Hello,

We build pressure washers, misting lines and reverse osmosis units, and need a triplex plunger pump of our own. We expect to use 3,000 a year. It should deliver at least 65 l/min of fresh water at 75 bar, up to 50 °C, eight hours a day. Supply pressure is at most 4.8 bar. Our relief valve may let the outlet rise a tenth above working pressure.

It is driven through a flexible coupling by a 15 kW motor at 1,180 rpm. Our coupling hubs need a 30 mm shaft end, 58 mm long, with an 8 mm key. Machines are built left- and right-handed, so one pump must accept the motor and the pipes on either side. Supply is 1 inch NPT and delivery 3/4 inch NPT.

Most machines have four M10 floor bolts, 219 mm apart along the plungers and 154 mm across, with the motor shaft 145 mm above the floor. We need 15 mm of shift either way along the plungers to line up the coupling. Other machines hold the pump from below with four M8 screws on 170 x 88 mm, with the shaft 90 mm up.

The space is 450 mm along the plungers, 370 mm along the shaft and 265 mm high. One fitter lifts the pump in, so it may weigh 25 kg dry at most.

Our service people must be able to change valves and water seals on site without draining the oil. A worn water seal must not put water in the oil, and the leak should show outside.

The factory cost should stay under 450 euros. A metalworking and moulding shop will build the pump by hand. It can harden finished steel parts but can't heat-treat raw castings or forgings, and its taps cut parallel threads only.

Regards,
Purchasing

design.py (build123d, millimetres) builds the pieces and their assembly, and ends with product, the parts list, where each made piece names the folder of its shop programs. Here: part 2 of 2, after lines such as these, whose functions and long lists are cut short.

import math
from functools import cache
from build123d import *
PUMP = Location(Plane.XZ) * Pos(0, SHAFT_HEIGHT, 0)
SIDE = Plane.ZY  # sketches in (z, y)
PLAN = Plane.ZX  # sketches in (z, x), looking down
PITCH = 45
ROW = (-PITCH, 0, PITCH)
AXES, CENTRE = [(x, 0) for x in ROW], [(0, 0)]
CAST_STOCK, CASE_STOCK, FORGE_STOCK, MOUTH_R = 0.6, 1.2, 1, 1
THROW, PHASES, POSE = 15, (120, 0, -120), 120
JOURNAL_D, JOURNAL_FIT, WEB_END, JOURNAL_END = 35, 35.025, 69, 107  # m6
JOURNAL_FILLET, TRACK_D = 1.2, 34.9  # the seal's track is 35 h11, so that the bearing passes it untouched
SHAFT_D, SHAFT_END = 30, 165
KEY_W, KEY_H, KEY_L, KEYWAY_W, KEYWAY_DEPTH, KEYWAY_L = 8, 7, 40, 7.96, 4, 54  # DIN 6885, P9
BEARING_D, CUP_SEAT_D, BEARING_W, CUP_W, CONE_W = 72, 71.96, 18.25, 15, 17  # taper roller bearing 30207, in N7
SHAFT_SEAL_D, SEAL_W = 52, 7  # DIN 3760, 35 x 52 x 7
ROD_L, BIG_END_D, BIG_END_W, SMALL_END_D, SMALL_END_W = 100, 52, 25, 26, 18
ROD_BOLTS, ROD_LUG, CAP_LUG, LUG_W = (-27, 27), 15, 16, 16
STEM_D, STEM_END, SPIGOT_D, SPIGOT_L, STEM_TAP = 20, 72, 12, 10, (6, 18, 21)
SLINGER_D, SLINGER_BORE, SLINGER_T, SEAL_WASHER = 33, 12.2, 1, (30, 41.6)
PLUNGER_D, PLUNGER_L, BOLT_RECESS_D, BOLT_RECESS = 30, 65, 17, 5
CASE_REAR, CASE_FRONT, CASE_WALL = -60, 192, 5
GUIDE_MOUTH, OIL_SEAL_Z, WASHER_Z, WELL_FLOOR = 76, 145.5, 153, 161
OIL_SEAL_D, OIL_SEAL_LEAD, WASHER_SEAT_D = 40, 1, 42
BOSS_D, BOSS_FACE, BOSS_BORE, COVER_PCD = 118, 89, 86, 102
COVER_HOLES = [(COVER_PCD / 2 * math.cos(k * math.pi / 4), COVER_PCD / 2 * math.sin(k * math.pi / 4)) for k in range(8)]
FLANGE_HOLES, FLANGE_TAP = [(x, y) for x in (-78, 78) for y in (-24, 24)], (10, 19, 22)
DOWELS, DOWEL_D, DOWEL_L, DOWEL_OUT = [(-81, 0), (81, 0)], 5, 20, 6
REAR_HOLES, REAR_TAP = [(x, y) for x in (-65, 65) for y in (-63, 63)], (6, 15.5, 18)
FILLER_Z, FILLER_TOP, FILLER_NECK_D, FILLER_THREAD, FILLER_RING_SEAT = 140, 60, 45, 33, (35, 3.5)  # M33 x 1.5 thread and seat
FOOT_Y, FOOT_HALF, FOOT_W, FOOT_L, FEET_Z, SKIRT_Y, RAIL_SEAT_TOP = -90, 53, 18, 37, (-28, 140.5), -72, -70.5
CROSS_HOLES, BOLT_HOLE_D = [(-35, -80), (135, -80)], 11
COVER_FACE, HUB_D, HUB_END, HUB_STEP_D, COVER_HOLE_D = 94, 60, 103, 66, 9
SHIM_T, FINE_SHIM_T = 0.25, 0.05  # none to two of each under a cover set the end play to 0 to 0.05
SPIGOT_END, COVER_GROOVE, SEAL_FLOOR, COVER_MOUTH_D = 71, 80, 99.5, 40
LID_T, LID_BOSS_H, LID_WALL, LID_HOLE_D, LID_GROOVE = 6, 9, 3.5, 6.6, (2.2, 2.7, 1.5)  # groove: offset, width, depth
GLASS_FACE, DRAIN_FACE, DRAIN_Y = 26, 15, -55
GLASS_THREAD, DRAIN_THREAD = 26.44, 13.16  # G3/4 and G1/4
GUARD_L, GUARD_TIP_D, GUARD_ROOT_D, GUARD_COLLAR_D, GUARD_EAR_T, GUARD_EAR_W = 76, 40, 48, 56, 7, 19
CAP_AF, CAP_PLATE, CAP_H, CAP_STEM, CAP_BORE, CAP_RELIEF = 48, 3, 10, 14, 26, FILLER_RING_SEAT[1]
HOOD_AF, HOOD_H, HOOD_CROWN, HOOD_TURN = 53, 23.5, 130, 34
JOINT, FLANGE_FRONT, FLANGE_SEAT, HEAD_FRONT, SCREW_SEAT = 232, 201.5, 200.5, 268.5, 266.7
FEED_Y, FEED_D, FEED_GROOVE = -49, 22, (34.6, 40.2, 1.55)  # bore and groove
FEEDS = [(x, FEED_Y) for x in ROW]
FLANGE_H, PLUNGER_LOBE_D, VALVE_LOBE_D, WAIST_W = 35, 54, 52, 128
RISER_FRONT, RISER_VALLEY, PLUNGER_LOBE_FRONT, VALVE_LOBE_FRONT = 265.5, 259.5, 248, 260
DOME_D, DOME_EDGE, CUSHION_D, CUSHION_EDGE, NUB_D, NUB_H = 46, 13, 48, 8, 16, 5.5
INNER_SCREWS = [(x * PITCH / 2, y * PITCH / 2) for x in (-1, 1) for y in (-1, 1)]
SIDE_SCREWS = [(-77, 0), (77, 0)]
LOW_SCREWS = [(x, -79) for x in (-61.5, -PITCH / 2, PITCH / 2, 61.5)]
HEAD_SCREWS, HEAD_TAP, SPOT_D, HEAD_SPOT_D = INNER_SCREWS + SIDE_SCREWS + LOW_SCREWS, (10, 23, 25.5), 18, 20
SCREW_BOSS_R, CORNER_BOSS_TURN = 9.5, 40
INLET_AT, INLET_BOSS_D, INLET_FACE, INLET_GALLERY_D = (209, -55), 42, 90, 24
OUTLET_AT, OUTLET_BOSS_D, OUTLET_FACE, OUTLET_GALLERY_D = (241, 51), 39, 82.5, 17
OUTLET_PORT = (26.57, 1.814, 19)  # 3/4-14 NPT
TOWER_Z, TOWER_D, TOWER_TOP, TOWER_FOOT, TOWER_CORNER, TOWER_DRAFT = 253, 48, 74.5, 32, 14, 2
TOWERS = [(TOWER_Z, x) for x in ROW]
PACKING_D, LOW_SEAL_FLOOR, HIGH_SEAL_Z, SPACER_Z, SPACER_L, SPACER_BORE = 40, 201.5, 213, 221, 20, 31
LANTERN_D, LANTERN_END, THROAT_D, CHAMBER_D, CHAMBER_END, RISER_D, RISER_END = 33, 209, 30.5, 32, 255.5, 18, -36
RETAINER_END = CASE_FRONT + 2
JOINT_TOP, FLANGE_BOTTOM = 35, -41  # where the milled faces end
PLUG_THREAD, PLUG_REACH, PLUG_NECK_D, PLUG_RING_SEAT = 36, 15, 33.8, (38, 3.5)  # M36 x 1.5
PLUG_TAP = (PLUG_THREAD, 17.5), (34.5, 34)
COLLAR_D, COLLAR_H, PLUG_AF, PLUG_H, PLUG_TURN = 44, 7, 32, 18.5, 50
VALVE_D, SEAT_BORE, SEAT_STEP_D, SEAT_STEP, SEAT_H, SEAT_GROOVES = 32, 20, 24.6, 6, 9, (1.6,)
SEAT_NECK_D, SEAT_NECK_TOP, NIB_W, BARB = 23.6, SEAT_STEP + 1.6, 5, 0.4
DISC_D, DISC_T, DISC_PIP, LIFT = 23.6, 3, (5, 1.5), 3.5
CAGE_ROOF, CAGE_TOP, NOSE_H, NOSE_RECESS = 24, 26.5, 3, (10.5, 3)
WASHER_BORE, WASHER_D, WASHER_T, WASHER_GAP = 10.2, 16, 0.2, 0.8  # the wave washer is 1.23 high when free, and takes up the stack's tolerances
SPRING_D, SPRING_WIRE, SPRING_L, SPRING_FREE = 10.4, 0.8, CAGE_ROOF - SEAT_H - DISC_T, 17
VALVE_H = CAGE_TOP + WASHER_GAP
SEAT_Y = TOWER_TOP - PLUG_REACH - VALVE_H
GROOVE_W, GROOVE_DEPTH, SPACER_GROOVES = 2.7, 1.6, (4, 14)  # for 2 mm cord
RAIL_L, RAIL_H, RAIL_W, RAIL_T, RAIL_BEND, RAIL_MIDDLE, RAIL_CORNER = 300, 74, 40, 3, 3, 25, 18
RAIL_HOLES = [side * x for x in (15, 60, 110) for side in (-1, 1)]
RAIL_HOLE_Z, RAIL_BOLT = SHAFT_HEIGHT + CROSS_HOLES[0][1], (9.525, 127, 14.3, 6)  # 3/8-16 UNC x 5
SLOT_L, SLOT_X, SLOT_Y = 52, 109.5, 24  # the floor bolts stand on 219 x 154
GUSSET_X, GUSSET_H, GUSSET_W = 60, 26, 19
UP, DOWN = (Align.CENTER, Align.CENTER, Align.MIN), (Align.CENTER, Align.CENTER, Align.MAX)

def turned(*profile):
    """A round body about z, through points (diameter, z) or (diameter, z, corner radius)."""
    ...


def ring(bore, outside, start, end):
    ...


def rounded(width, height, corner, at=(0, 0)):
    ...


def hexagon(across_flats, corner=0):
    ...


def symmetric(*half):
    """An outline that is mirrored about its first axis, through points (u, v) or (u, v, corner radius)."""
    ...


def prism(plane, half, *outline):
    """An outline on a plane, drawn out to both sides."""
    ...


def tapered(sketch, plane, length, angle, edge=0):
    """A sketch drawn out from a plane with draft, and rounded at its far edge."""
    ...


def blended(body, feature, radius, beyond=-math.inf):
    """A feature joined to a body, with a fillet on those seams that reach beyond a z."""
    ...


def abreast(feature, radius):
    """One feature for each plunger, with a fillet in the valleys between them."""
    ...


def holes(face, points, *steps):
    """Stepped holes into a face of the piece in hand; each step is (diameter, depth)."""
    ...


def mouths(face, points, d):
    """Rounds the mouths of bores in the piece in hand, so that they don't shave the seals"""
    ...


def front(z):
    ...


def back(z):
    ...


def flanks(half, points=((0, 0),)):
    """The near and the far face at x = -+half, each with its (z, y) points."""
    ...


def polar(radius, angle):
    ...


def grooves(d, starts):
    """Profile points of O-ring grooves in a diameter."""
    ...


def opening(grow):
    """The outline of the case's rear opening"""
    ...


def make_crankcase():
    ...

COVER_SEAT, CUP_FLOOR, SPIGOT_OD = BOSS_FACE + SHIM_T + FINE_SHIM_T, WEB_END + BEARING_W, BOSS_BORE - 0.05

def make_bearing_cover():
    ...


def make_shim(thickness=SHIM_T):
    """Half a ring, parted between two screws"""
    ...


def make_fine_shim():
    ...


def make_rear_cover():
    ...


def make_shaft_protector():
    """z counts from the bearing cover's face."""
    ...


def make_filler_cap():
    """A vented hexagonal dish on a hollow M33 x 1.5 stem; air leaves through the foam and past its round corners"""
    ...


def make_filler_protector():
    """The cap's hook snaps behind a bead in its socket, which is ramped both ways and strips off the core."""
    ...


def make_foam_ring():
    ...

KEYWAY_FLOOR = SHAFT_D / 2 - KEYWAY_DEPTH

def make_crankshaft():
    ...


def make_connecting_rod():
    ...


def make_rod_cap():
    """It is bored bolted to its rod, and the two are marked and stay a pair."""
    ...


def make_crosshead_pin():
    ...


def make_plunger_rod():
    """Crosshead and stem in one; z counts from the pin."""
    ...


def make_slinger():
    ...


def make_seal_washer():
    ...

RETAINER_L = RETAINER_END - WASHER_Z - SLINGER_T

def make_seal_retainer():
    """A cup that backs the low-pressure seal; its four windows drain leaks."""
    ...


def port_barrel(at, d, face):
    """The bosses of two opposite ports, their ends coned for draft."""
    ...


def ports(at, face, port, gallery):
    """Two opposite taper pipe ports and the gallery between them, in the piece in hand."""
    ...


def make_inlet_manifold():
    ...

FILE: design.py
HEAD_BASE, BOSS_FRONT, TOWER_END = JOINT - FORGE_STOCK, SCREW_SEAT + FORGE_STOCK, TOWER_TOP + 5


def tower_plan(rear):
    """Three towers seen from above; their drafted flanks run back to round corners at z = rear."""
    out, ahead = polar(TOWER_D / 2, TOWER_DRAFT)
    widening = (TOWER_Z + ahead - rear) * math.tan(math.radians(TOWER_DRAFT))
    with BuildSketch() as plan:
        with Locations(TOWERS):
            Circle(TOWER_D / 2)
        add(symmetric((rear, PITCH + out + widening, TOWER_CORNER), (TOWER_Z + ahead, PITCH + out)))
        fillet(plan.vertices().filter_by(lambda v: abs(abs(v.Y) - PITCH / 2) < 0.01), 4)
    return plan.sketch


def head_towers():
    """Their feet are coned and rounded; above the ports they are widest at the parting."""
    lower, upper = tower_plan(HEAD_BASE - 30), tower_plan(OUTLET_AT[0] - TOWER_CORNER)
    with BuildPart() as towers:
        extrude(PLAN.offset(TOWER_FOOT) * lower, amount=OUTLET_AT[1] - TOWER_FOOT, dir=(0, 1, 0))
        add(tapered(lower, PLAN.offset(TOWER_FOOT), -13, 45))
        fillet([e for e in towers.edges() if abs(e.center().Y - TOWER_FOOT) < 0.01], 10)
        extrude(PLAN.offset(OUTLET_AT[1]) * upper, amount=TOWER_END - OUTLET_AT[1], dir=(0, 1, 0))
        split(bisect_by=front(HEAD_BASE))
    return towers.part


def head_chambers():
    """The three risers as one waved slab, with the towers, a dome before each plunger, and the two outer lobes round the spacers."""
    waves = symmetric((HEAD_BASE, WAIST_W / 2), (RISER_FRONT, WAIST_W / 2 - 1.2, 9), (RISER_FRONT, PITCH / 2 + 12, 14), (RISER_VALLEY, PITCH / 2, 10), (RISER_FRONT, PITCH / 2 - 12, 14))
    with BuildPart() as risers:
        extrude(PLAN.offset(FEED_Y - 6) * waves, amount=100, dir=(0, 1, 0))
    dome = Rot(0, 0, 90) * turned((0, 245), (DOME_D + 0.5, 245), (DOME_D - 0.5, HEAD_FRONT, DOME_EDGE), (0, HEAD_FRONT))
    lobe = turned((0, HEAD_BASE), (PLUNGER_LOBE_D, HEAD_BASE), (PLUNGER_LOBE_D - 1.5, PLUNGER_LOBE_FRONT, 3), (0, PLUNGER_LOBE_FRONT))
    body = blended(risers.part, head_towers(), 3.8, HEAD_BASE + 0.1)
    body = blended(body, abreast(dome, 3.5), 3.2)
    return blended(body, Part() + [Rot(0, 0, turn) * Pos(-PITCH, 0) * lobe for turn in (0, 180)], 3, HEAD_BASE + 0.1)


def screw_boss(reach, spread=0):
    """A boss round a head screw at the origin, which runs along x into the body and widens by an angle a side."""
    root = SCREW_BOSS_R + reach * math.sin(math.radians(spread))
    with BuildSketch() as plan:
        with BuildLine():
            tip, heel = CenterArc((0, 0), SCREW_BOSS_R, 90 + spread, 180 - 2 * spread), CenterArc((reach, 0), root, -90 - spread, 180 + 2 * spread)
            Line(tip @ 0, heel @ 1)
            Line(tip @ 1, heel @ 0)
        make_face()
    return tapered(plan.sketch, front(HEAD_BASE), BOSS_FRONT - HEAD_BASE, 1.5, 2)


def head_valves():
    """A round cushion before each inlet valve, on a plate that carries the four low bosses."""
    half, high, low = PITCH + VALVE_LOBE_D / 2, FEED_Y + VALVE_LOBE_D / 2, FEED_Y - VALVE_LOBE_D / 2 - 1
    with BuildSketch() as plate:
        add(symmetric((low, half - 1, 5), (high, half + 0.2, VALVE_LOBE_D / 2)), rotation=90)
    with BuildSketch() as cushions:
        with Locations(FEEDS):
            Circle(CUSHION_D / 2)
        add(rounded(2 * PITCH, CUSHION_D / 2, 0, (0, FEED_Y - CUSHION_D / 4)))
        fillet(cushions.vertices().filter_by(lambda v: abs(abs(v.X) - PITCH / 2) < 0.01), 4)
    body = blended(tapered(plate.sketch, front(HEAD_BASE), VALVE_LOBE_FRONT - HEAD_BASE, 1.5, 4), tapered(cushions.sketch, front(250), HEAD_FRONT - 250, 3, CUSHION_EDGE), 6)
    bosses = [Pos(point) * Rot(0, 0, 90 + turn) * (screw_boss(20) if turn else screw_boss(13.5, 15)) for point, turn in zip(LOW_SCREWS, (-CORNER_BOSS_TURN, 0, 0, CORNER_BOSS_TURN))]
    return blended(body, Part() + bosses, 5, HEAD_BASE + 0.1)


@cache
def forged_discharge_manifold():
    parting, ridge = OUTLET_AT[0], TOWER_TOP + FORGE_STOCK + 1.7
    barrel, barrel_back = port_barrel(OUTLET_AT, OUTLET_BOSS_D, OUTLET_FACE).split(front(HEAD_BASE), Keep.BOTH)
    inner_boss = Rot(0, 0, 90) * turned((0, 257), (2 * SCREW_BOSS_R + 5, 257), (2 * SCREW_BOSS_R - 0.5, BOSS_FRONT, 1), (0, BOSS_FRONT))
    nub = turned((0, HEAD_FRONT - 1), (NUB_D + 1, HEAD_FRONT - 1), (NUB_D - 1, HEAD_FRONT + NUB_H, 2), (0, HEAD_FRONT + NUB_H))
    body = head_chambers()
    for features, radius in (([head_valves()], 3.5),
                             ([Rot(0, 0, turn) * Pos(SIDE_SCREWS[0]) * screw_boss(24) for turn in (0, 180)], 3),
                             ([Pos(point) * inner_boss for point in INNER_SCREWS], 2.5),
                             ([Pos(point) * nub for point in FEEDS], 2.5),
                             ([barrel], 3)):
        body = blended(body, Part() + features, radius, HEAD_BASE + 0.1)
    with BuildPart() as manifold:
        add([body, barrel_back])
        add(prism(SIDE, 100, (parting, ridge), (parting + 45, ridge - 2), (parting + 45, 100), (parting - 20, 100), (parting - 20, ridge - 1)), mode=Mode.SUBTRACT)
    return manifold.part


def make_discharge_manifold():
    with BuildPart() as manifold:
        add(forged_discharge_manifold())
        split(bisect_by=PLAN.offset(TOWER_TOP), keep=Keep.BOTTOM)
        with Locations((0, JOINT_TOP, JOINT)):
            Box(200, 140, 10, align=(Align.CENTER, Align.MAX, Align.MAX), mode=Mode.SUBTRACT)
        holes(back(JOINT), AXES, (PACKING_D, SPACER_Z + SPACER_L - JOINT), (CHAMBER_D, CHAMBER_END - JOINT))
        holes(back(JOINT), FEEDS, (VALVE_D, VALVE_H), (NOSE_RECESS[0], VALVE_H + NOSE_RECESS[1]))
        holes(PLAN.offset(TOWER_TOP), TOWERS, PLUG_RING_SEAT, *PLUG_TAP, (VALVE_D, TOWER_TOP - SEAT_Y), (RISER_D, TOWER_TOP - RISER_END))
        mouths(back(JOINT), AXES, PACKING_D)
        mouths(back(JOINT), FEEDS, VALVE_D)
        mouths(PLAN.offset(TOWER_TOP), TOWERS, PLUG_RING_SEAT[0])
        mouths(PLAN.offset(TOWER_TOP - PLUG_TAP[1][1]), TOWERS, VALVE_D)
        holes(front(SCREW_SEAT + 15), HEAD_SCREWS, (HEAD_SPOT_D, 15), (BOLT_HOLE_D, SCREW_SEAT + 15 - JOINT))
        ports(OUTLET_AT, OUTLET_FACE, OUTLET_PORT, OUTLET_GALLERY_D)
    return manifold.part

PLUG_PROFILE = [(PLUG_THREAD - 2, -PLUG_REACH), (PLUG_THREAD, 1 - PLUG_REACH), (PLUG_THREAD, -PLUG_RING_SEAT[1]), (PLUG_NECK_D, -PLUG_RING_SEAT[1]), (PLUG_NECK_D, 0),
                (COLLAR_D - 0.6, 0), (COLLAR_D, 0.3), (COLLAR_D, COLLAR_H - 0.5), (COLLAR_D - 1, COLLAR_H)]


def plug_head():
    """The forged hexagon with its hollow."""
    with BuildPart() as head:
        add(tapered(hexagon(PLUG_AF + 0.5, 1.5), front(COLLAR_H - 1), PLUG_H - COLLAR_H + 2, 2))
        add(turned((0, 0), (COLLAR_D, 0), (COLLAR_D, PLUG_H - 3.5), (PLUG_AF - 2, PLUG_H), (24, PLUG_H, 1), (20, COLLAR_H + 2, 3), (0, COLLAR_H + 2)), mode=Mode.INTERSECT)
    return head.part


def make_valve_plug():
    with BuildPart() as plug:
        add(turned((0, -PLUG_REACH), *PLUG_PROFILE, (0, COLLAR_H)))
        add(plug_head())
        holes(back(-PLUG_REACH), CENTRE, NOSE_RECESS)
    return plug.part


# Spacers and valves

def sleeve_profile(d, length, starts):
    return [(d - 0.8, 0), (d, 0.8), *grooves(d, starts), (d, length - 0.8), (d - 0.8, length)]


SPACER_PROFILE = sleeve_profile(PACKING_D - 0.05, SPACER_L, SPACER_GROOVES)
SEAT_PROFILE = sleeve_profile(VALVE_D - 0.05, SEAT_STEP, SEAT_GROOVES)
SEAT_HEAD = [(SEAT_STEP_D, SEAT_NECK_TOP), (SEAT_STEP_D, SEAT_H - 0.7), (SEAT_STEP_D - 0.8, SEAT_H)]
CAGE_BORE, NIB_D = SEAT_STEP_D + 0.5, SEAT_STEP_D - 2 * BARB
CAGE_INSIDE = [(CAGE_BORE, SEAT_STEP), (CAGE_BORE, SEAT_H - 0.3), (DISC_D + 0.65, SEAT_H + 0.5), (DISC_D + 0.5, 16), (19.5, CAGE_ROOF), (7, CAGE_ROOF), (6.6, SEAT_H + DISC_T + DISC_PIP[1] + LIFT)]


def make_spacer():
    return turned((SPACER_BORE, 0), *SPACER_PROFILE, (SPACER_BORE, SPACER_L))


def make_valve_seat():
    return turned((SEAT_BORE, 0), *SEAT_PROFILE, (SEAT_NECK_D, SEAT_STEP), (SEAT_NECK_D, SEAT_NECK_TOP), *SEAT_HEAD, (SEAT_BORE, SEAT_H))


def make_valve_disc():
    """A flat disc; an embossed pip centres the spring."""
    d, h = DISC_PIP
    return turned((0, h), (d, h), (d + 2 * h, 0), (DISC_D, 0), (DISC_D, DISC_T), (d + 2 * h, DISC_T), (d, DISC_T + h), (0, DISC_T + h))


def cage_nibs():
    """Two nibs under opposite windows, which snap into the seat's neck."""
    crest = SEAT_NECK_TOP - 0.15
    with BuildPart() as nibs:
        add(turned((CAGE_BORE + 0.6, SEAT_STEP), (CAGE_BORE - 0.2, SEAT_STEP), (NIB_D, crest - 0.4), (NIB_D, crest), (CAGE_BORE + 0.6, crest)))
        Box(VALVE_D, NIB_W, 2 * SEAT_H, rotation=(0, 0, 45), mode=Mode.INTERSECT)
    return nibs.part


def make_valve_cage():
    """A ring on the seat, four legs that guide the disc, and a post that stops it; z counts from under the seat."""
    nose = CAGE_TOP + NOSE_H
    with BuildSketch() as window:
        Circle(VALVE_D / 2 + 2)
        Circle(8.6, mode=Mode.SUBTRACT)
        for turn in (0, 90):
            Rectangle(2 * VALVE_D, 3.4, rotation=turn, mode=Mode.SUBTRACT)
    with BuildPart() as cage:
        add(turned(*CAGE_INSIDE, (2.8, CAGE_INSIDE[-1][1]), (4.4, nose), (WASHER_BORE - 0.6, nose), (WASHER_BORE - 0.4, CAGE_TOP), (23, CAGE_TOP), (VALVE_D - 2, 17), (VALVE_D - 1.2, SEAT_STEP)))
        add([tapered(face, front(nose), SEAT_H - nose, 1) for face in window.faces()], mode=Mode.SUBTRACT)
        add(cage_nibs())
    return cage.part


def make_valve_spring():
    return ring(SPRING_D - 2 * SPRING_WIRE, SPRING_D, 0, SPRING_L)


# Rails: the length along x, the foot toward +y

@cache
def rail_hollow(depth):
    """The room in the rail's angle, round its gussets: depth 0 gives the outer face, RAIL_T the inner."""
    slope = Vector(0, RAIL_T - GUSSET_W, GUSSET_H - RAIL_T).normalized()
    with BuildSketch() as vee:
        Polygon((0, -7), (-30, -37), (30, -37), align=None)
        offset(amount=2 + depth)
    with BuildPart() as room:
        with Locations((0, depth, depth)):
            Box(RAIL_L + 40, 100, 100, align=(Align.CENTER, Align.MIN, Align.MIN))
        fillet(room.edges().filter_by(Axis.X).sort_by_distance((0, 0, 0))[0], RAIL_BEND + RAIL_T - depth)
        for x in (-GUSSET_X, GUSSET_X):
            section = Plane(origin=(x, GUSSET_W, RAIL_T), x_dir=(1, 0, 0), z_dir=slope)
            extrude(section * vee.sketch, amount=60, both=True, mode=Mode.SUBTRACT)
            fillet(room.edges(Select.NEW), 1.5 + RAIL_T - depth)
    return room.part


def make_rail():
    with BuildPart() as rail:
        add(rail_hollow(0))
        add(rail_hollow(RAIL_T), mode=Mode.SUBTRACT)
        extrude(Plane.XZ * rounded(RAIL_L, 2 * RAIL_H, RAIL_CORNER), amount=100, both=True, mode=Mode.INTERSECT)
        extrude(rounded(RAIL_L + 1, 2 * RAIL_W, RAIL_CORNER), amount=100, both=True, mode=Mode.INTERSECT)
        holes(Plane.XZ, [(x, RAIL_HOLE_Z) for x in RAIL_HOLES], (BOLT_HOLE_D, RAIL_T))
        with BuildSketch():
            with Locations((-SLOT_X, SLOT_Y), (SLOT_X, SLOT_Y)):
                SlotOverall(SLOT_L, BOLT_HOLE_D)
        extrude(amount=RAIL_T, mode=Mode.SUBTRACT)
    return rail.part


# Bought parts

def make_bearing_cup():
    return turned((58, 0), (BEARING_D, 0, 1.5), (BEARING_D, CUP_W), (65.4, CUP_W))


def make_bearing_cone():
    """The inner ring, with its rollers and cage as one band that turns with it"""
    small = BEARING_W - CONE_W
    return turned((JOURNAL_D, small), (44, small), (44, 3), (59.4, 3), (65.3, CUP_W), (53, 16.5), (53, BEARING_W), (JOURNAL_D, BEARING_W, 1.5))


def make_lip_seal(d, outside):
    """Its open side faces +z; drawn as fitted, and without its spring"""
    return turned((d + 3, 0), (outside - 1, 0), (outside, 0.7), (outside, SEAL_W), (outside - 4, SEAL_W), (outside - 4, 2), (d + 5, 2), (d + 5, 6.6), (d + 3, 6.6), (d, 5), (d + 3, 2))


def make_cup_seal():
    """Its lips face +z."""
    return turned((PLUNGER_D, 0), (PACKING_D, 0), (PACKING_D, 3), (PACKING_D + 0.7, SEAL_W - 1), (PACKING_D - 0.5, SEAL_W), (PACKING_D - 3.5, SEAL_W), ((PACKING_D + PLUNGER_D) / 2, 4),
                  (PLUNGER_D + 3.5, SEAL_W), (PLUNGER_D + 0.5, SEAL_W), (PLUNGER_D - 0.7, SEAL_W - 1), (PLUNGER_D, 3))


def make_plunger():
    seat = PLUNGER_L - BOLT_RECESS
    return turned((SPIGOT_D + 0.05, 0), (PLUNGER_D - 1, 0), (PLUNGER_D, 0.5), (PLUNGER_D, PLUNGER_L - 1.5), (PLUNGER_D - 1.2, PLUNGER_L), (BOLT_RECESS_D, PLUNGER_L),
                  (BOLT_RECESS_D, seat), (9.6, seat), (9.6, seat - 1.2), (6.2, seat - 1.2), (6.2, SPIGOT_L), (SPIGOT_D + 0.05, SPIGOT_L))


def make_o_ring(bore, cord):
    """As it lies in its groove, stretched by up to 2% from its catalogue's bore."""
    with BuildPart() as o_ring:
        Torus((bore + cord) / 2, cord / 2)
    return o_ring.part


def make_rear_o_ring():
    path = opening(LID_GROOVE[0]).wire()
    with BuildPart() as o_ring:
        with BuildSketch(Plane(origin=path @ 0, z_dir=path % 0)):
            Circle(1)
        sweep(path=path)
    return o_ring.part


def hex_head(across_flats, height):
    with BuildPart() as head:
        extrude(hexagon(across_flats), amount=height)
        add(turned((0, 0), (2 * across_flats, 0), (2 * across_flats, height - 0.3 * across_flats), (0.95 * across_flats, height), (0, height)), mode=Mode.INTERSECT)
    return head.part


def shank(d, length):
    return turned((0, -length), (d - 1.2, -length), (d, 0.6 - length), (d, 0), (0, 0))


def make_hex_bolt(d, length, across_flats, height):
    with BuildPart() as bolt:
        add([hex_head(across_flats, height), shank(d, length)])
    return bolt.part


def make_plunger_bolt():
    with BuildPart() as bolt:
        add([make_hex_bolt(6, 60, 10, 6.6), turned((0, 0), (14.2, 0), (14.2, 1.1), (9.5, 2.2), (0, 2.2))])
    return bolt.part


def make_washer_screw(d, length, across_flats, height):
    """A hexagon screw with a cross recess, on its captive spring washer and flat washer."""
    washers = 0.4 * d
    with BuildPart() as screw:
        add([shank(d, length - washers), ring(0, 2.1 * d, 0, 0.15 * d), ring(0, 1.8 * d, 0, washers)])
        add(Pos(0, 0, washers) * hex_head(across_flats, height))
        for turn in (0, 90):
            top = washers + height
            add(Rot(0, 0, turn) * prism(Plane.XZ, 0.09 * d, (-0.45 * d, top), (-0.1 * d, top - 0.5 * d), (0.1 * d, top - 0.5 * d), (0.45 * d, top)), mode=Mode.SUBTRACT)
    return screw.part


def make_socket_screw(length):
    with BuildPart() as screw:
        add([shank(10, length), turned((0, 0), (16, 0), (16, 9), (14.2, 10), (0, 10))])
        extrude(front(10) * hexagon(8), amount=-5.5, mode=Mode.SUBTRACT)
    return screw.part


def make_nut():
    with BuildPart() as nut:
        add(hex_head(RAIL_BOLT[2], 8.3))
        Hole(RAIL_BOLT[0] / 2)
    return nut.part


def make_lock_washer(bore, outside, thickness):
    with BuildPart() as washer:
        add(ring(bore, outside, 0, thickness))
        with Locations(Location((outside / 2, 0, thickness / 2), (30, 0, 0))):
            Box(outside / 2, 0.5, 4 * thickness, mode=Mode.SUBTRACT)
    return washer.part


def make_wave_washer():
    """Three waves, at their working height."""
    wave = (WASHER_GAP - WASHER_T) / 2
    rims = [Edge.make_spline([(*polar(d / 2, angle), wave + polar(wave, 3 * angle)[0]) for angle in range(0, 360, 10)], periodic=True) for d in (WASHER_BORE, WASHER_D)]
    with BuildPart() as washer:
        extrude(Face.make_surface_from_curves(*rims), amount=WASHER_T, dir=(0, 0, 1))
    return washer.part


def make_spring_pin():
    with BuildPart() as pin:
        add(turned((3, 0), (4, 0), (DOWEL_D, -1), (DOWEL_D, 1 - DOWEL_L), (4, -DOWEL_L), (3, -DOWEL_L)))
        with Locations((0, -DOWEL_D / 2)):
            Box(0.6, DOWEL_D, DOWEL_L, align=DOWN, mode=Mode.SUBTRACT)
    return pin.part


def make_key():
    with BuildPart() as key:
        with BuildSketch():
            SlotOverall(KEY_L, KEY_W)
        extrude(amount=KEY_H)
    return key.part


def make_sight_glass():
    with BuildPart() as glass:
        add([hex_head(32, 6), shank(GLASS_THREAD, 10)])
        holes(back(-10), CENTRE, (19, 13))
    return glass.part


def rod_pose(x, phase):
    """Where a throw puts its connecting rod, and its crosshead pin's z."""
    z, y = polar(THROW, phase + POSE)
    lean = math.asin(y / ROD_L)
    return PUMP * Location(SIDE) * Pos(z, y, -x) * Rot(0, 0, -math.degrees(lean)), z + ROD_L * math.cos(lean)


def at(x, y, z):
    return PUMP * Pos(x, y, z)


if __name__ == "__main__":
    CRANK = PUMP * Location(SIDE) * Rot(0, 0, POSE)
    RODS, PIN_Z = zip(*(rod_pose(x, phase) for x, phase in zip(ROW, PHASES)))
    CROSSHEADS = [at(x, 0, z) for x, z in zip(ROW, PIN_Z)]
    ENDS = [PUMP * Location(plane) for plane, _ in flanks(0)]
    FLIP, UPRIGHT = Rot(180, 0, 0), Rot(-90, 0, 0)
    LID = PUMP * Location(back(CASE_REAR))
    FILLER = at(0, FILLER_TOP, FILLER_Z) * UPRIGHT * Rot(0, 0, HOOD_TURN)
    VALVES = [at(x, y, JOINT) for x, y in FEEDS] + [at(x, SEAT_Y, TOWER_Z) * UPRIGHT for x in ROW]
    PLUGS = [at(x, TOWER_TOP, TOWER_Z) * UPRIGHT for x in ROW]
    CAP_BOLTS = [rod * Pos(-CAP_LUG, y) * Rot(0, -90, 0) for rod in RODS for y in ROD_BOLTS]
    NUTS = [ENDS[1] * Pos(z, -y, FOOT_HALF + RAIL_T) for z, y in CROSS_HOLES]
    BOLT_SEAT = STEM_END + SLINGER_T + PLUNGER_L - BOLT_RECESS

    rail, cover, shim, plug, spacer, retainer = make_rail(), make_bearing_cover(), make_shim(), make_valve_plug(), make_spacer(), make_seal_retainer()
    rod, cap, stem, pin, plunger = make_connecting_rod(), make_rod_cap(), make_plunger_rod(), make_crosshead_pin(), make_plunger()
    seat, disc, spring, cage = make_valve_seat(), make_valve_disc(), make_valve_spring(), make_valve_cage()
    cover_screw, guard_screw, lid_screw = make_washer_screw(8, 20, 13, 5.3), make_washer_screw(8, 25, 13, 5.3), make_washer_screw(6, 25, 10, 4)
    head_screw, flange_screw = make_socket_screw(55), make_socket_screw(25)
    rod_bolt, plunger_bolt, rail_bolt = make_hex_bolt(8, 30, 13, 5.3), make_plunger_bolt(), make_hex_bolt(*RAIL_BOLT)

    assembly = Compound(children=[
        PUMP * make_crankcase(),  # Crankcase-1
        *[Pos(side * FOOT_HALF, -RAIL_MIDDLE) * Rot(0, 0, -side * 90) * rail for side in (-1, 1)],  # Rail
        *[ENDS[0] * Pos(z, y, FOOT_HALF + RAIL_T) * Rot(0, 0, 30) * rail_bolt for z, y in CROSS_HOLES],  # Rail bolt
        *[place * make_lock_washer(9.8, 17.3, 2.4) for place in NUTS],  # Rail washer
        *[place * Pos(0, 0, 2.4) * make_nut() for place in NUTS],  # Rail nut
        CRANK * make_crankshaft(),  # Crankshaft-1
        CRANK * Pos(KEYWAY_FLOOR, 0, KEYWAY_L - SHAFT_END - KEY_L / 2) * Rot(0, 90, 0) * make_key(),  # Key-1
        *[end * Pos(0, 0, CUP_FLOOR) * FLIP * make_bearing_cup() for end in ENDS],  # Bearing cup
        *[end * Pos(0, 0, CUP_FLOOR) * FLIP * make_bearing_cone() for end in ENDS],  # Bearing cone
        *[end * cover for end in ENDS],  # Bearing cover
        *[end * Pos(0, 0, BOSS_FACE) * Rot(0, 0, turn) * shim for end in ENDS for turn in (22.5, 202.5)],  # Shim
        *[end * Pos(0, 0, BOSS_FACE + SHIM_T) * Rot(0, 0, turn) * make_fine_shim() for end in ENDS for turn in (22.5, 202.5)],  # Fine shim
        *[end * Pos(0, 0, COVER_GROOVE + GROOVE_W / 2) * make_o_ring(82.4, 2) for end in ENDS],  # Cover O-ring
        *[end * Pos(0, 0, SEAL_FLOOR) * FLIP * make_lip_seal(TRACK_D, SHAFT_SEAL_D) for end in ENDS],  # Shaft seal
        *[end * Pos(x, y, COVER_FACE) * cover_screw for end in ENDS for x, y in COVER_HOLES[1::2]],  # Cover screw
        ENDS[0] * Pos(0, 0, COVER_FACE) * make_shaft_protector(),  # Shaft protector-1
        *[ENDS[0] * Pos(x, y, COVER_FACE + GUARD_EAR_T) * guard_screw for x, y in COVER_HOLES[::4]],  # Protector screw
        *[place * rod for place in RODS],  # Connecting rod
        *[place * Rot(0, 0, 180) * cap for place in RODS],  # Rod cap
        *[place * make_lock_washer(8.1, 14.8, 2) for place in CAP_BOLTS],  # Rod washer
        *[place * Pos(0, 0, 2) * rod_bolt for place in CAP_BOLTS],  # Rod bolt
        *[place * stem for place in CROSSHEADS],  # Plunger rod
        *[place * Rot(0, 90, 0) * pin for place in CROSSHEADS],  # Crosshead pin
        *[place * Pos(0, 0, STEM_END) * make_slinger() for place in CROSSHEADS],  # Slinger
        *[place * Pos(0, 0, STEM_END + SLINGER_T) * plunger for place in CROSSHEADS],  # Plunger
        *[place * Pos(0, 0, BOLT_SEAT - 0.6) * make_o_ring(6, 1.5) for place in CROSSHEADS],  # Plunger O-ring
        *[place * Pos(0, 0, BOLT_SEAT) * plunger_bolt for place in CROSSHEADS],  # Plunger bolt
        *[at(x, 0, OIL_SEAL_Z + SEAL_W) * FLIP * make_lip_seal(STEM_D, OIL_SEAL_D) for x in ROW],  # Oil seal
        *[at(x, 0, WASHER_Z) * make_seal_washer() for x in ROW],  # Seal washer
        *[at(x, 0, RETAINER_END - RETAINER_L) * Rot(0, 0, 45) * retainer for x in ROW],  # Seal retainer
        LID * make_rear_cover(),  # Rear cover-1
        LID * Pos(0, 0, LID_GROOVE[2] / 2) * make_rear_o_ring(),  # Rear O-ring-1
        *[LID * Pos(x, y, LID_BOSS_H) * lid_screw for x, y in REAR_HOLES],  # Rear screw
        LID * Pos(0, 0, GLASS_FACE) * ring(26.5, 32, 0, 1.5),  # Glass gasket-1
        LID * Pos(0, 0, GLASS_FACE + 1.25) * make_sight_glass(),  # Sight glass-1
        LID * Pos(0, DRAIN_Y, DRAIN_FACE) * ring(13.2, 18, 0, 1.5),  # Drain washer-1
        LID * Pos(0, DRAIN_Y, DRAIN_FACE + 1.5) * make_hex_bolt(DRAIN_THREAD, 10, 19, 6),  # Drain plug-1
        FILLER * make_filler_cap(),  # Filler cap-1
        FILLER * Pos(0, 0, -FILLER_RING_SEAT[1] / 2) * make_o_ring(30.5, 2.5),  # Filler O-ring-1
        FILLER * Pos(0, 0, CAP_PLATE) * make_foam_ring(),  # Foam ring-1
        FILLER * make_filler_protector(),  # Filler protector-1
        *[at(x, y, CASE_FRONT + DOWEL_OUT) * make_spring_pin() for x, y in DOWELS],  # Spring pin
        PUMP * make_inlet_manifold(),  # Inlet manifold-1
        *[at(x, y, FLANGE_SEAT) * flange_screw for x, y in FLANGE_HOLES],  # Flange screw
        *[at(x, 0, RETAINER_END) * make_cup_seal() for x in ROW],  # Low-pressure seal
        *[at(x, 0, HIGH_SEAL_Z) * make_cup_seal() for x in ROW],  # High-pressure seal
        *[at(x, 0, SPACER_Z) * spacer for x in ROW],  # Spacer
        *[at(x, 0, SPACER_Z + z + GROOVE_W / 2) * make_o_ring(36.4, 2) for x in ROW for z in SPACER_GROOVES],  # Spacer O-ring

        *[at(x, y, JOINT - FEED_GROOVE[2] / 2) * make_o_ring(36, 2) for x, y in FEEDS],  # Feed O-ring
        PUMP * make_discharge_manifold(),  # Discharge manifold-1
        *[at(x, y, SCREW_SEAT) * Rot(0, 0, 30) * head_screw for x, y in HEAD_SCREWS],  # Head screw
        *[place * seat for place in VALVES],  # Valve seat
        *[place * Pos(0, 0, SEAT_GROOVES[0] + GROOVE_W / 2) * make_o_ring(28.4, 2) for place in VALVES],  # Seat O-ring
        *[place * Pos(0, 0, SEAT_H) * disc for place in VALVES],  # Valve disc
        *[place * Pos(0, 0, SEAT_H + DISC_T) * spring for place in VALVES],  # Valve spring
        *[place * Rot(0, 0, 45) * cage for place in VALVES],  # Valve cage
        *[place * Pos(0, 0, CAGE_TOP) * make_wave_washer() for place in VALVES],  # Cage washer
        *[place * Rot(0, 0, PLUG_TURN) * plug for place in PLUGS],  # Valve plug
        *[place * Pos(0, 0, -PLUG_RING_SEAT[1] / 2) * make_o_ring(33.4, 2.5) for place in PLUGS],  # Plug O-ring
    ])

    def point(place):
        return tuple(place.position)

    def copies(name, *numbers):
        return [f"{name}-{n}" for n in numbers]

    def made(name, material, finish, **more):
        return {name: {"folder": name.lower().replace(" ", "_"), "material": material, "finish": finish, **more}}

    def bought(name, what, material, finish="bright steel", **more):
        return {name: {"bought": what, "material": material, "finish": finish, **more}}

    def nitrile(name, what):
        return bought(name, what, "rubber NBR", "black rubber")

    def thread(d, pitch, start, end, male=True):
        return {"male": male, "d": d, "pitch": pitch, "from": start, "to": end}

    def screw(d, pitch, length):
        return [thread(d, pitch, (0, 0, 0), (0, 0, -length))]

    def put(names, way, travel, **more):
        return {"put": names, "from": way, "travel": travel, **more}

    def stretched(*names):
        return {"put": list(names), "in_place": "opened"}  # O-rings are stretched over the piece into their grooves

    AHEAD, BEHIND, NEAR, FAR, ABOVE = (0, -1, 0), (0, 1, 0), (-1, 0, 0), (1, 0, 0), (0, 0, 1)
    THREE, INLETS, OUTLETS, SIX, BOTH_ENDS = (1, 2, 3), (1, 2, 3), (4, 5, 6), range(1, 7), ((1, NEAR), (2, FAR))
    PAINT, NICKEL, STAINLESS = "#9a9ca0 paint", "satin nickel", "stainless steel 304"

    def valve_steps(numbers):
        """Builds each valve aside, along its own axis."""
        return [{"group": f"valve {n}", "steps": [{"put": [f"Valve seat-{n}"]}, stretched(f"Seat O-ring-{n}"),
                *[put([f"{name}-{n}"], AHEAD if n in INLETS else ABOVE, 35) for name in ("Valve disc", "Valve spring", "Valve cage", "Cage washer")]]} for n in numbers]

    def stroke_step(angle):
        """The crank at an angle, with each chamber's inlet open on its way back and its outlet on its way forward."""
        delivers = [(phase + POSE - angle + 15) % 360 < 180 for phase in PHASES]
        lifts = {f"valve {n}": LIFT * (delivers[(n - 1) % 3] == (n in OUTLETS)) for n in SIX}
        return {"move": {"crank": angle, **lifts}, "seconds": 0.33, "steady": True}

    product = {
        "name": "Triplex plunger pump",
        "yearly": 3000,
        "pieces": {
            **made("Crankcase", "aluminium A356", PAINT, threads=[thread(FILLER_THREAD, 1.5, (0, FILLER_TOP - FILLER_RING_SEAT[1], FILLER_Z), (0, FILLER_TOP - 15, FILLER_Z), False)]),
            **made("Bearing cover", "aluminium A380", PAINT),
            **made("Rear cover", "aluminium A380", PAINT),
            **made("Rail", "mild steel S235", "zinc steel"),
            **made("Shim", STAINLESS, "stainless steel"),
            **made("Fine shim", STAINLESS, "stainless steel"),
            **made("Shaft protector", "PA6", "#8b8c90 plastic"),
            **made("Filler cap", "ABS", "#5c5d61 plastic", threads=[thread(FILLER_THREAD, 1.5, (0, 0, -CAP_RELIEF), (0, 0, -CAP_STEM))]),
            **made("Filler protector", "PP", "#5c5d61 plastic"),
            **made("Foam ring", "foam", "dark grey foam"),
            **made("Crankshaft", "alloy steel 42CrMo4", "ground steel"),
            **made("Connecting rod", "aluminium A380", "aluminium"),
            **made("Rod cap", "aluminium A380", "aluminium"),
            **made("Crosshead pin", "alloy steel 42CrMo4", "ground steel"),
            **made("Plunger rod", STAINLESS, "stainless steel"),  # high-strength 304, drawn to a yield of 450 MPa or more
            **made("Slinger", STAINLESS, "stainless steel"),
            **made("Seal washer", STAINLESS, "stainless steel"),
            **made("Seal retainer", "acetal (POM)", "white plastic"),
            **made("Inlet manifold", "brass CW617N", NICKEL),
            **made("Discharge manifold", "brass CW617N", NICKEL, threads=[thread(PLUG_THREAD, 1.5, (x, TOWER_TOP - PLUG_RING_SEAT[1], TOWER_Z), (x, TOWER_TOP - PLUG_TAP[0][1], TOWER_Z), False) for x in ROW]),
            **made("Valve plug", "brass CW617N", NICKEL, threads=[thread(PLUG_THREAD, 1.5, (0, 0, -PLUG_RING_SEAT[1]), (0, 0, -PLUG_REACH))]),
            **made("Spacer", "brass C360", "brass"),
            **made("Valve seat", STAINLESS, "stainless steel"),
            **made("Valve disc", "stainless steel 316", "stainless steel"),
            **made("Valve spring", STAINLESS, "stainless steel"),
            **made("Valve cage", "acetal (POM)", "white plastic"),
            **bought("Plunger", "ground alumina plunger 30 x 65", "alumina ceramic", "white ceramic", grams=165),
            **bought("Bearing cup", "taper roller bearing 30207, 35 x 72 x 18.25", "bearing steel 100Cr6", "ground steel", grams=106),
            **bought("Bearing cone", "taper roller bearing 30207, 35 x 72 x 18.25", "bearing steel 100Cr6", "ground steel", grams=214),
            **bought("Key", "parallel key DIN6885 A 8 x 7 x 40, steel C45", "steel C45"),
            **bought("Spring pin", "slotted spring pin ISO 8752 5 x 20, stainless", STAINLESS, "stainless steel"),
            **bought("Rail bolt", "hexagon bolt 3/8-16 UNC x 5", "bolt steel 23MnB4", "zinc steel", threads=[thread(RAIL_BOLT[0], 1.588, (0, 0, 26 - RAIL_BOLT[1]), (0, 0, -RAIL_BOLT[1]))]),
            **bought("Rail nut", "hexagon nut 3/8-16 UNC", "bolt steel 23MnB4", "zinc steel", threads=[thread(RAIL_BOLT[0], 1.588, (0, 0, 0), (0, 0, 8.3), False)]),
            **bought("Rail washer", "spring lock washer 3/8", "spring steel", "zinc steel"),
            **bought("Cover screw", "hexagon screw M8 x 20 with captive washers", STAINLESS, "stainless steel", threads=screw(8, 1.25, 16.8)),
            **bought("Protector screw", "hexagon screw M8 x 25 with captive washers", STAINLESS, "stainless steel", threads=screw(8, 1.25, 21.8)),
            **bought("Rear screw", "hexagon screw M6 x 25 with captive washers", STAINLESS, "stainless steel", threads=screw(6, 1, 22.6)),
            **bought("Rod bolt", "ISO4017 M8x30", "bolt steel 23MnB4"),
            **bought("Rod washer", "spring lock washer M8, DIN 127 B, 8.1 x 14.8 x 2", "spring steel"),
            **bought("Plunger bolt", "hex flange bolt M6 x 60, A4-70, DIN 6921", "stainless steel 316", "stainless steel", threads=[thread(6, 1, (0, 0, -42), (0, 0, -60))]),
            **bought("Flange screw", "ISO4762 M10x25", STAINLESS, "stainless steel"),
            **bought("Head screw", "ISO4762 M10x55", STAINLESS, "stainless steel"),
            **bought("Cage washer", "wave spring washer 10 x 16 x 0.2, for 10 mm shaft, 30 N, stainless", "stainless spring steel 301", "stainless steel"),
            **bought("Sight glass", "oil sight glass G3/4", "PC", "clear", threads=screw(GLASS_THREAD, 1.814, 10)),
            **bought("Drain plug", "hexagon plug G1/4", "free-cutting steel 11SMnPb30", "chrome", threads=screw(DRAIN_THREAD, 1.337, 10)),
            **bought("Drain washer", "flat sealing ring for G1/4, 13.2 x 18 x 1.5", "copper", "copper"),
            **nitrile("Glass gasket", "flat gasket for G3/4, 26.5 x 32 x 1.5, nbr"),
            **nitrile("Shaft seal", "rotary shaft seal 35 x 52 x 7, type A, nbr"),
            **nitrile("Oil seal", "rod oil seal 20 x 40 x 7, nbr"),
            **nitrile("Low-pressure seal", "sprung plunger seal 30 x 40 x 7, nbr"),
            **nitrile("High-pressure seal", "plunger U-cup seal 30 x 40 x 7, fabric-backed nbr, 150 bar"),
            **nitrile("Cover O-ring", "ORING 82x2"),
            **nitrile("Rear O-ring", "O-ring 155 x 2, nbr"),
            **nitrile("Filler O-ring", "ORING 30x2.5"),
            **nitrile("Plunger O-ring", "ORING 6x1.5"),
            **nitrile("Spacer O-ring", "ORING 36x2"),
            **nitrile("Feed O-ring", "ORING 36x2"),
            **nitrile("Seat O-ring", "ORING 28x2"),
            **nitrile("Plug O-ring", "ORING 33x2.5"),
        },
        "bodies": {
            "frame": ["Crankcase-1"],
            "crankshaft": ["Crankshaft-1", "Key-1", "Bearing cone-1", "Bearing cone-2"],
            **{f"rod {n}": [f"Connecting rod-{n}", f"Rod cap-{n}", *copies("Rod bolt", 2 * n - 1, 2 * n), *copies("Rod washer", 2 * n - 1, 2 * n)] for n in THREE},
            **{f"plunger {n}": [f"{name}-{n}" for name in ("Plunger rod", "Crosshead pin", "Slinger", "Plunger", "Plunger O-ring", "Plunger bolt")] for n in THREE},
            **{f"disc {n}": [f"Valve disc-{n}"] for n in SIX},
        },
        "joins": [
            ["Key-1", "Crankshaft-1", "press"], ["Filler protector-1", "Filler cap-1", "snap"],
            *[[f"Bearing cone-{n}", "Crankshaft-1", "press"] for n in (1, 2)],
            *[[f"{name}-{n}", f"Bearing cover-{n}", "press"] for name in ("Bearing cup", "Shaft seal") for n in (1, 2)],
            *[[f"Spring pin-{n}", name, "press"] for name in ("Crankcase-1", "Inlet manifold-1") for n in (1, 2)],
            *[[f"Oil seal-{n}", "Crankcase-1", "press"] for n in THREE],
            *[[f"Crosshead pin-{n}", f"Plunger rod-{n}", "press"] for n in THREE],
            *[[f"Plunger bolt-{n}", f"Plunger rod-{n}", "glue"] for n in THREE],  # thread-locking compound
            *[[f"Valve cage-{n}", f"Valve seat-{n}", "snap"] for n in SIX],
            # These are pushed in by hand, and grip only by their rubber's squeeze
            *[[f"High-pressure seal-{n}", "Inlet manifold-1", "press"] for n in THREE],
            *[[f"Spacer O-ring-{n}", name, "press"] for n in SIX for name in (f"Spacer-{(n + 1) // 2}", "Inlet manifold-1" if n % 2 else "Discharge manifold-1")],
            *[[f"Seat O-ring-{n}", name, "press"] for n in SIX for name in (f"Valve seat-{n}", "Discharge manifold-1")],
        ],
        "joints": [
            {"name": "crank", "type": "hinge", "on": "frame", "moves": "crankshaft", "at": point(PUMP), "axis": FAR},
            *[{"name": f"big end {n}", "type": "hinge", "on": "crankshaft", "moves": f"rod {n}", "at": point(place), "axis": FAR} for n, place in zip(THREE, RODS)],
            *[{"name": f"stroke {n}", "type": "slide", "on": "frame", "moves": f"plunger {n}", "at": point(place), "axis": AHEAD, "range": [ROD_L - THROW - z, ROD_L + THROW - z]}
              for n, place, z in zip(THREE, CROSSHEADS, PIN_Z)],
            *[{"name": f"valve {n}", "type": "slide", "on": "frame", "moves": f"disc {n}", "at": point(place * Pos(0, 0, SEAT_H)), "axis": AHEAD if n in INLETS else ABOVE, "range": [0, LIFT], "holds_by": "load"}
              for n, place in zip(SIX, VALVES)],
        ],
        "loops": [{"between": [f"rod {n}", f"plunger {n}"], "at": point(place), "axis": FAR} for n, place in zip(THREE, CROSSHEADS)],
        "stops": [{"joint": f"valve {n}", "at": lift, "between": [f"Valve disc-{n}", f"{name}-{n}"]} for n in SIX for lift, name in ((0, "Valve seat"), (LIFT, "Valve cage"))],
        "springs": [{"copy": f"Valve spring-{n}", "from": [f"disc {n}", point(place * Pos(0, 0, SEAT_H + DISC_T))], "to": ["frame", point(place * Pos(0, 0, CAGE_ROOF))]} for n, place in zip(SIX, VALVES)],
        "order": [
            {"put": ["Crankcase-1"]},
            put(copies("Spring pin", 1, 2), AHEAD, 20),
            *[step for n in THREE for step in (
                {"group": f"crosshead {n}", "steps": [{"put": [f"Plunger rod-{n}"]}, put([f"Connecting rod-{n}"], BEHIND, 50), put([f"Crosshead pin-{n}"], FAR, 40)]},
                put([f"@crosshead {n}"], BEHIND, 270))],
            put(["Crankshaft-1"], FAR, 270, aside={f"{name}-{n}": (0, z - clear, 0) for n, z, clear in zip(THREE, PIN_Z, (136, 136, 148)) for name in ("Connecting rod", "Plunger rod", "Crosshead pin")}),
            *[step for n, way in BOTH_ENDS for step in (
                put([f"Bearing cone-{n}"], way, 100),
                *[put(copies(name, 2 * n - 1, 2 * n), way, 80) for name in ("Shim", "Fine shim")],
                {"group": f"cover {n}", "steps": [{"put": [f"Bearing cover-{n}"]}, *[put([f"{name}-{n}"], FAR if way == NEAR else NEAR, 35) for name in ("Shaft seal", "Bearing cup")], stretched(f"Cover O-ring-{n}")]},
                put([f"@cover {n}"], way, 100),
                put(copies("Cover screw", *range(4 * n - 3, 4 * n + 1)), way, 25))],
            put(copies("Rod cap", *THREE), BEHIND, 80),
            *[put(copies(name, 2 * n - 1, 2 * n), tuple(-Plane(place).x_dir), 110) for name in ("Rod washer", "Rod bolt") for n, place in zip(THREE, RODS)],
            {"group": "rear cover", "steps": [{"put": ["Rear cover-1"]}, put(["Rear O-ring-1"], AHEAD, 10), put(["Glass gasket-1", "Drain washer-1"], BEHIND, 20), put(["Sight glass-1", "Drain plug-1"], BEHIND, 25)]},
            put(["@rear cover"], BEHIND, 20),
            put(copies("Rear screw", 1, 2, 3, 4), BEHIND, 30),
            *[put(copies(name, *THREE), AHEAD, 90) for name in ("Oil seal", "Seal washer", "Slinger", "Plunger", "Plunger O-ring", "Plunger bolt")],
            put(copies("Seal retainer", *THREE), AHEAD, 110),
            {"group": "inlet", "steps": [{"put": ["Inlet manifold-1"]}, put(copies("Low-pressure seal", *THREE), BEHIND, 20), put(copies("High-pressure seal", *THREE), AHEAD, 25)]},
            put(["@inlet"], AHEAD, 75),
            put(copies("Flange screw", 1, 2, 3, 4), AHEAD, 60),
            *[step for n in THREE for step in (
                {"group": f"spacer {n}", "steps": [{"put": [f"Spacer-{n}"]}, stretched(*copies("Spacer O-ring", 2 * n - 1, 2 * n))]},
                put([f"@spacer {n}"], AHEAD, 40))],
            put(copies("Feed O-ring", *THREE), AHEAD, 15),
            *valve_steps(SIX),
            {"group": "head", "steps": [{"put": ["Discharge manifold-1"]}, *[put([f"@valve {n}"], BEHIND if n in INLETS else ABOVE, 50) for n in SIX]]},
            put(["@head"], AHEAD, 40),
            put(copies("Head screw", *range(1, 11)), AHEAD, 70),
            *[step for n in THREE for step in (
                {"group": f"plug {n}", "steps": [{"put": [f"Valve plug-{n}"]}, stretched(f"Plug O-ring-{n}")]},
                put([f"@plug {n}"], ABOVE, 25))],
            *[put([f"Rail-{n}"], way, 60) for n, way in BOTH_ENDS],
            put(copies("Rail bolt", 1, 2), NEAR, 135),
            *[put(copies(name, 1, 2), FAR, 30) for name in ("Rail washer", "Rail nut")],
            {"group": "filler", "steps": [{"put": ["Filler cap-1"]}, stretched("Filler O-ring-1")]},
            *[put([name], ABOVE, 30) for name in ("@filler", "Foam ring-1", "Filler protector-1")],
            put(["Shaft protector-1"], NEAR, 80),
            put(copies("Protector screw", 1, 2), NEAR, 30),
            put(["Key-1"], tuple(Plane(CRANK).x_dir), 10),
        ],
        "show": [stroke_step(angle) for angle in range(60, 1081, 60)],
        "spec": {
            "size": [335, 403, 238],
            "mates": [["Inlet manifold-1", "1 NPT"], ["Discharge manifold-1", "3/4 NPT"], ["Crankcase-1", "M8"]],
            "loads": [{"joint": "crank", "newton_metres": 102}, {"in": "Discharge manifold-1", "bar": 83}, {"in": "Inlet manifold-1", "bar": 4.8}],
            "work": [{"drive": "crank", "by": "motor", "out": "stroke 2", "travel": 2 * THROW, "newtons": 5900, "rated": 102000}],
            # Either side is piped, and the installer plugs the other two ports.
            "flows": [{"of": "water", "bar": 83, "in": point(at(8 - INLET_FACE, *INLET_AT[::-1])), "out": point(at(8 - OUTLET_FACE, *OUTLET_AT[::-1])),
                       "open": {f"valve {n}": LIFT for n in SIX}, "shut": {f"valve {n}": 0 for n in SIX}}],
        },
    }
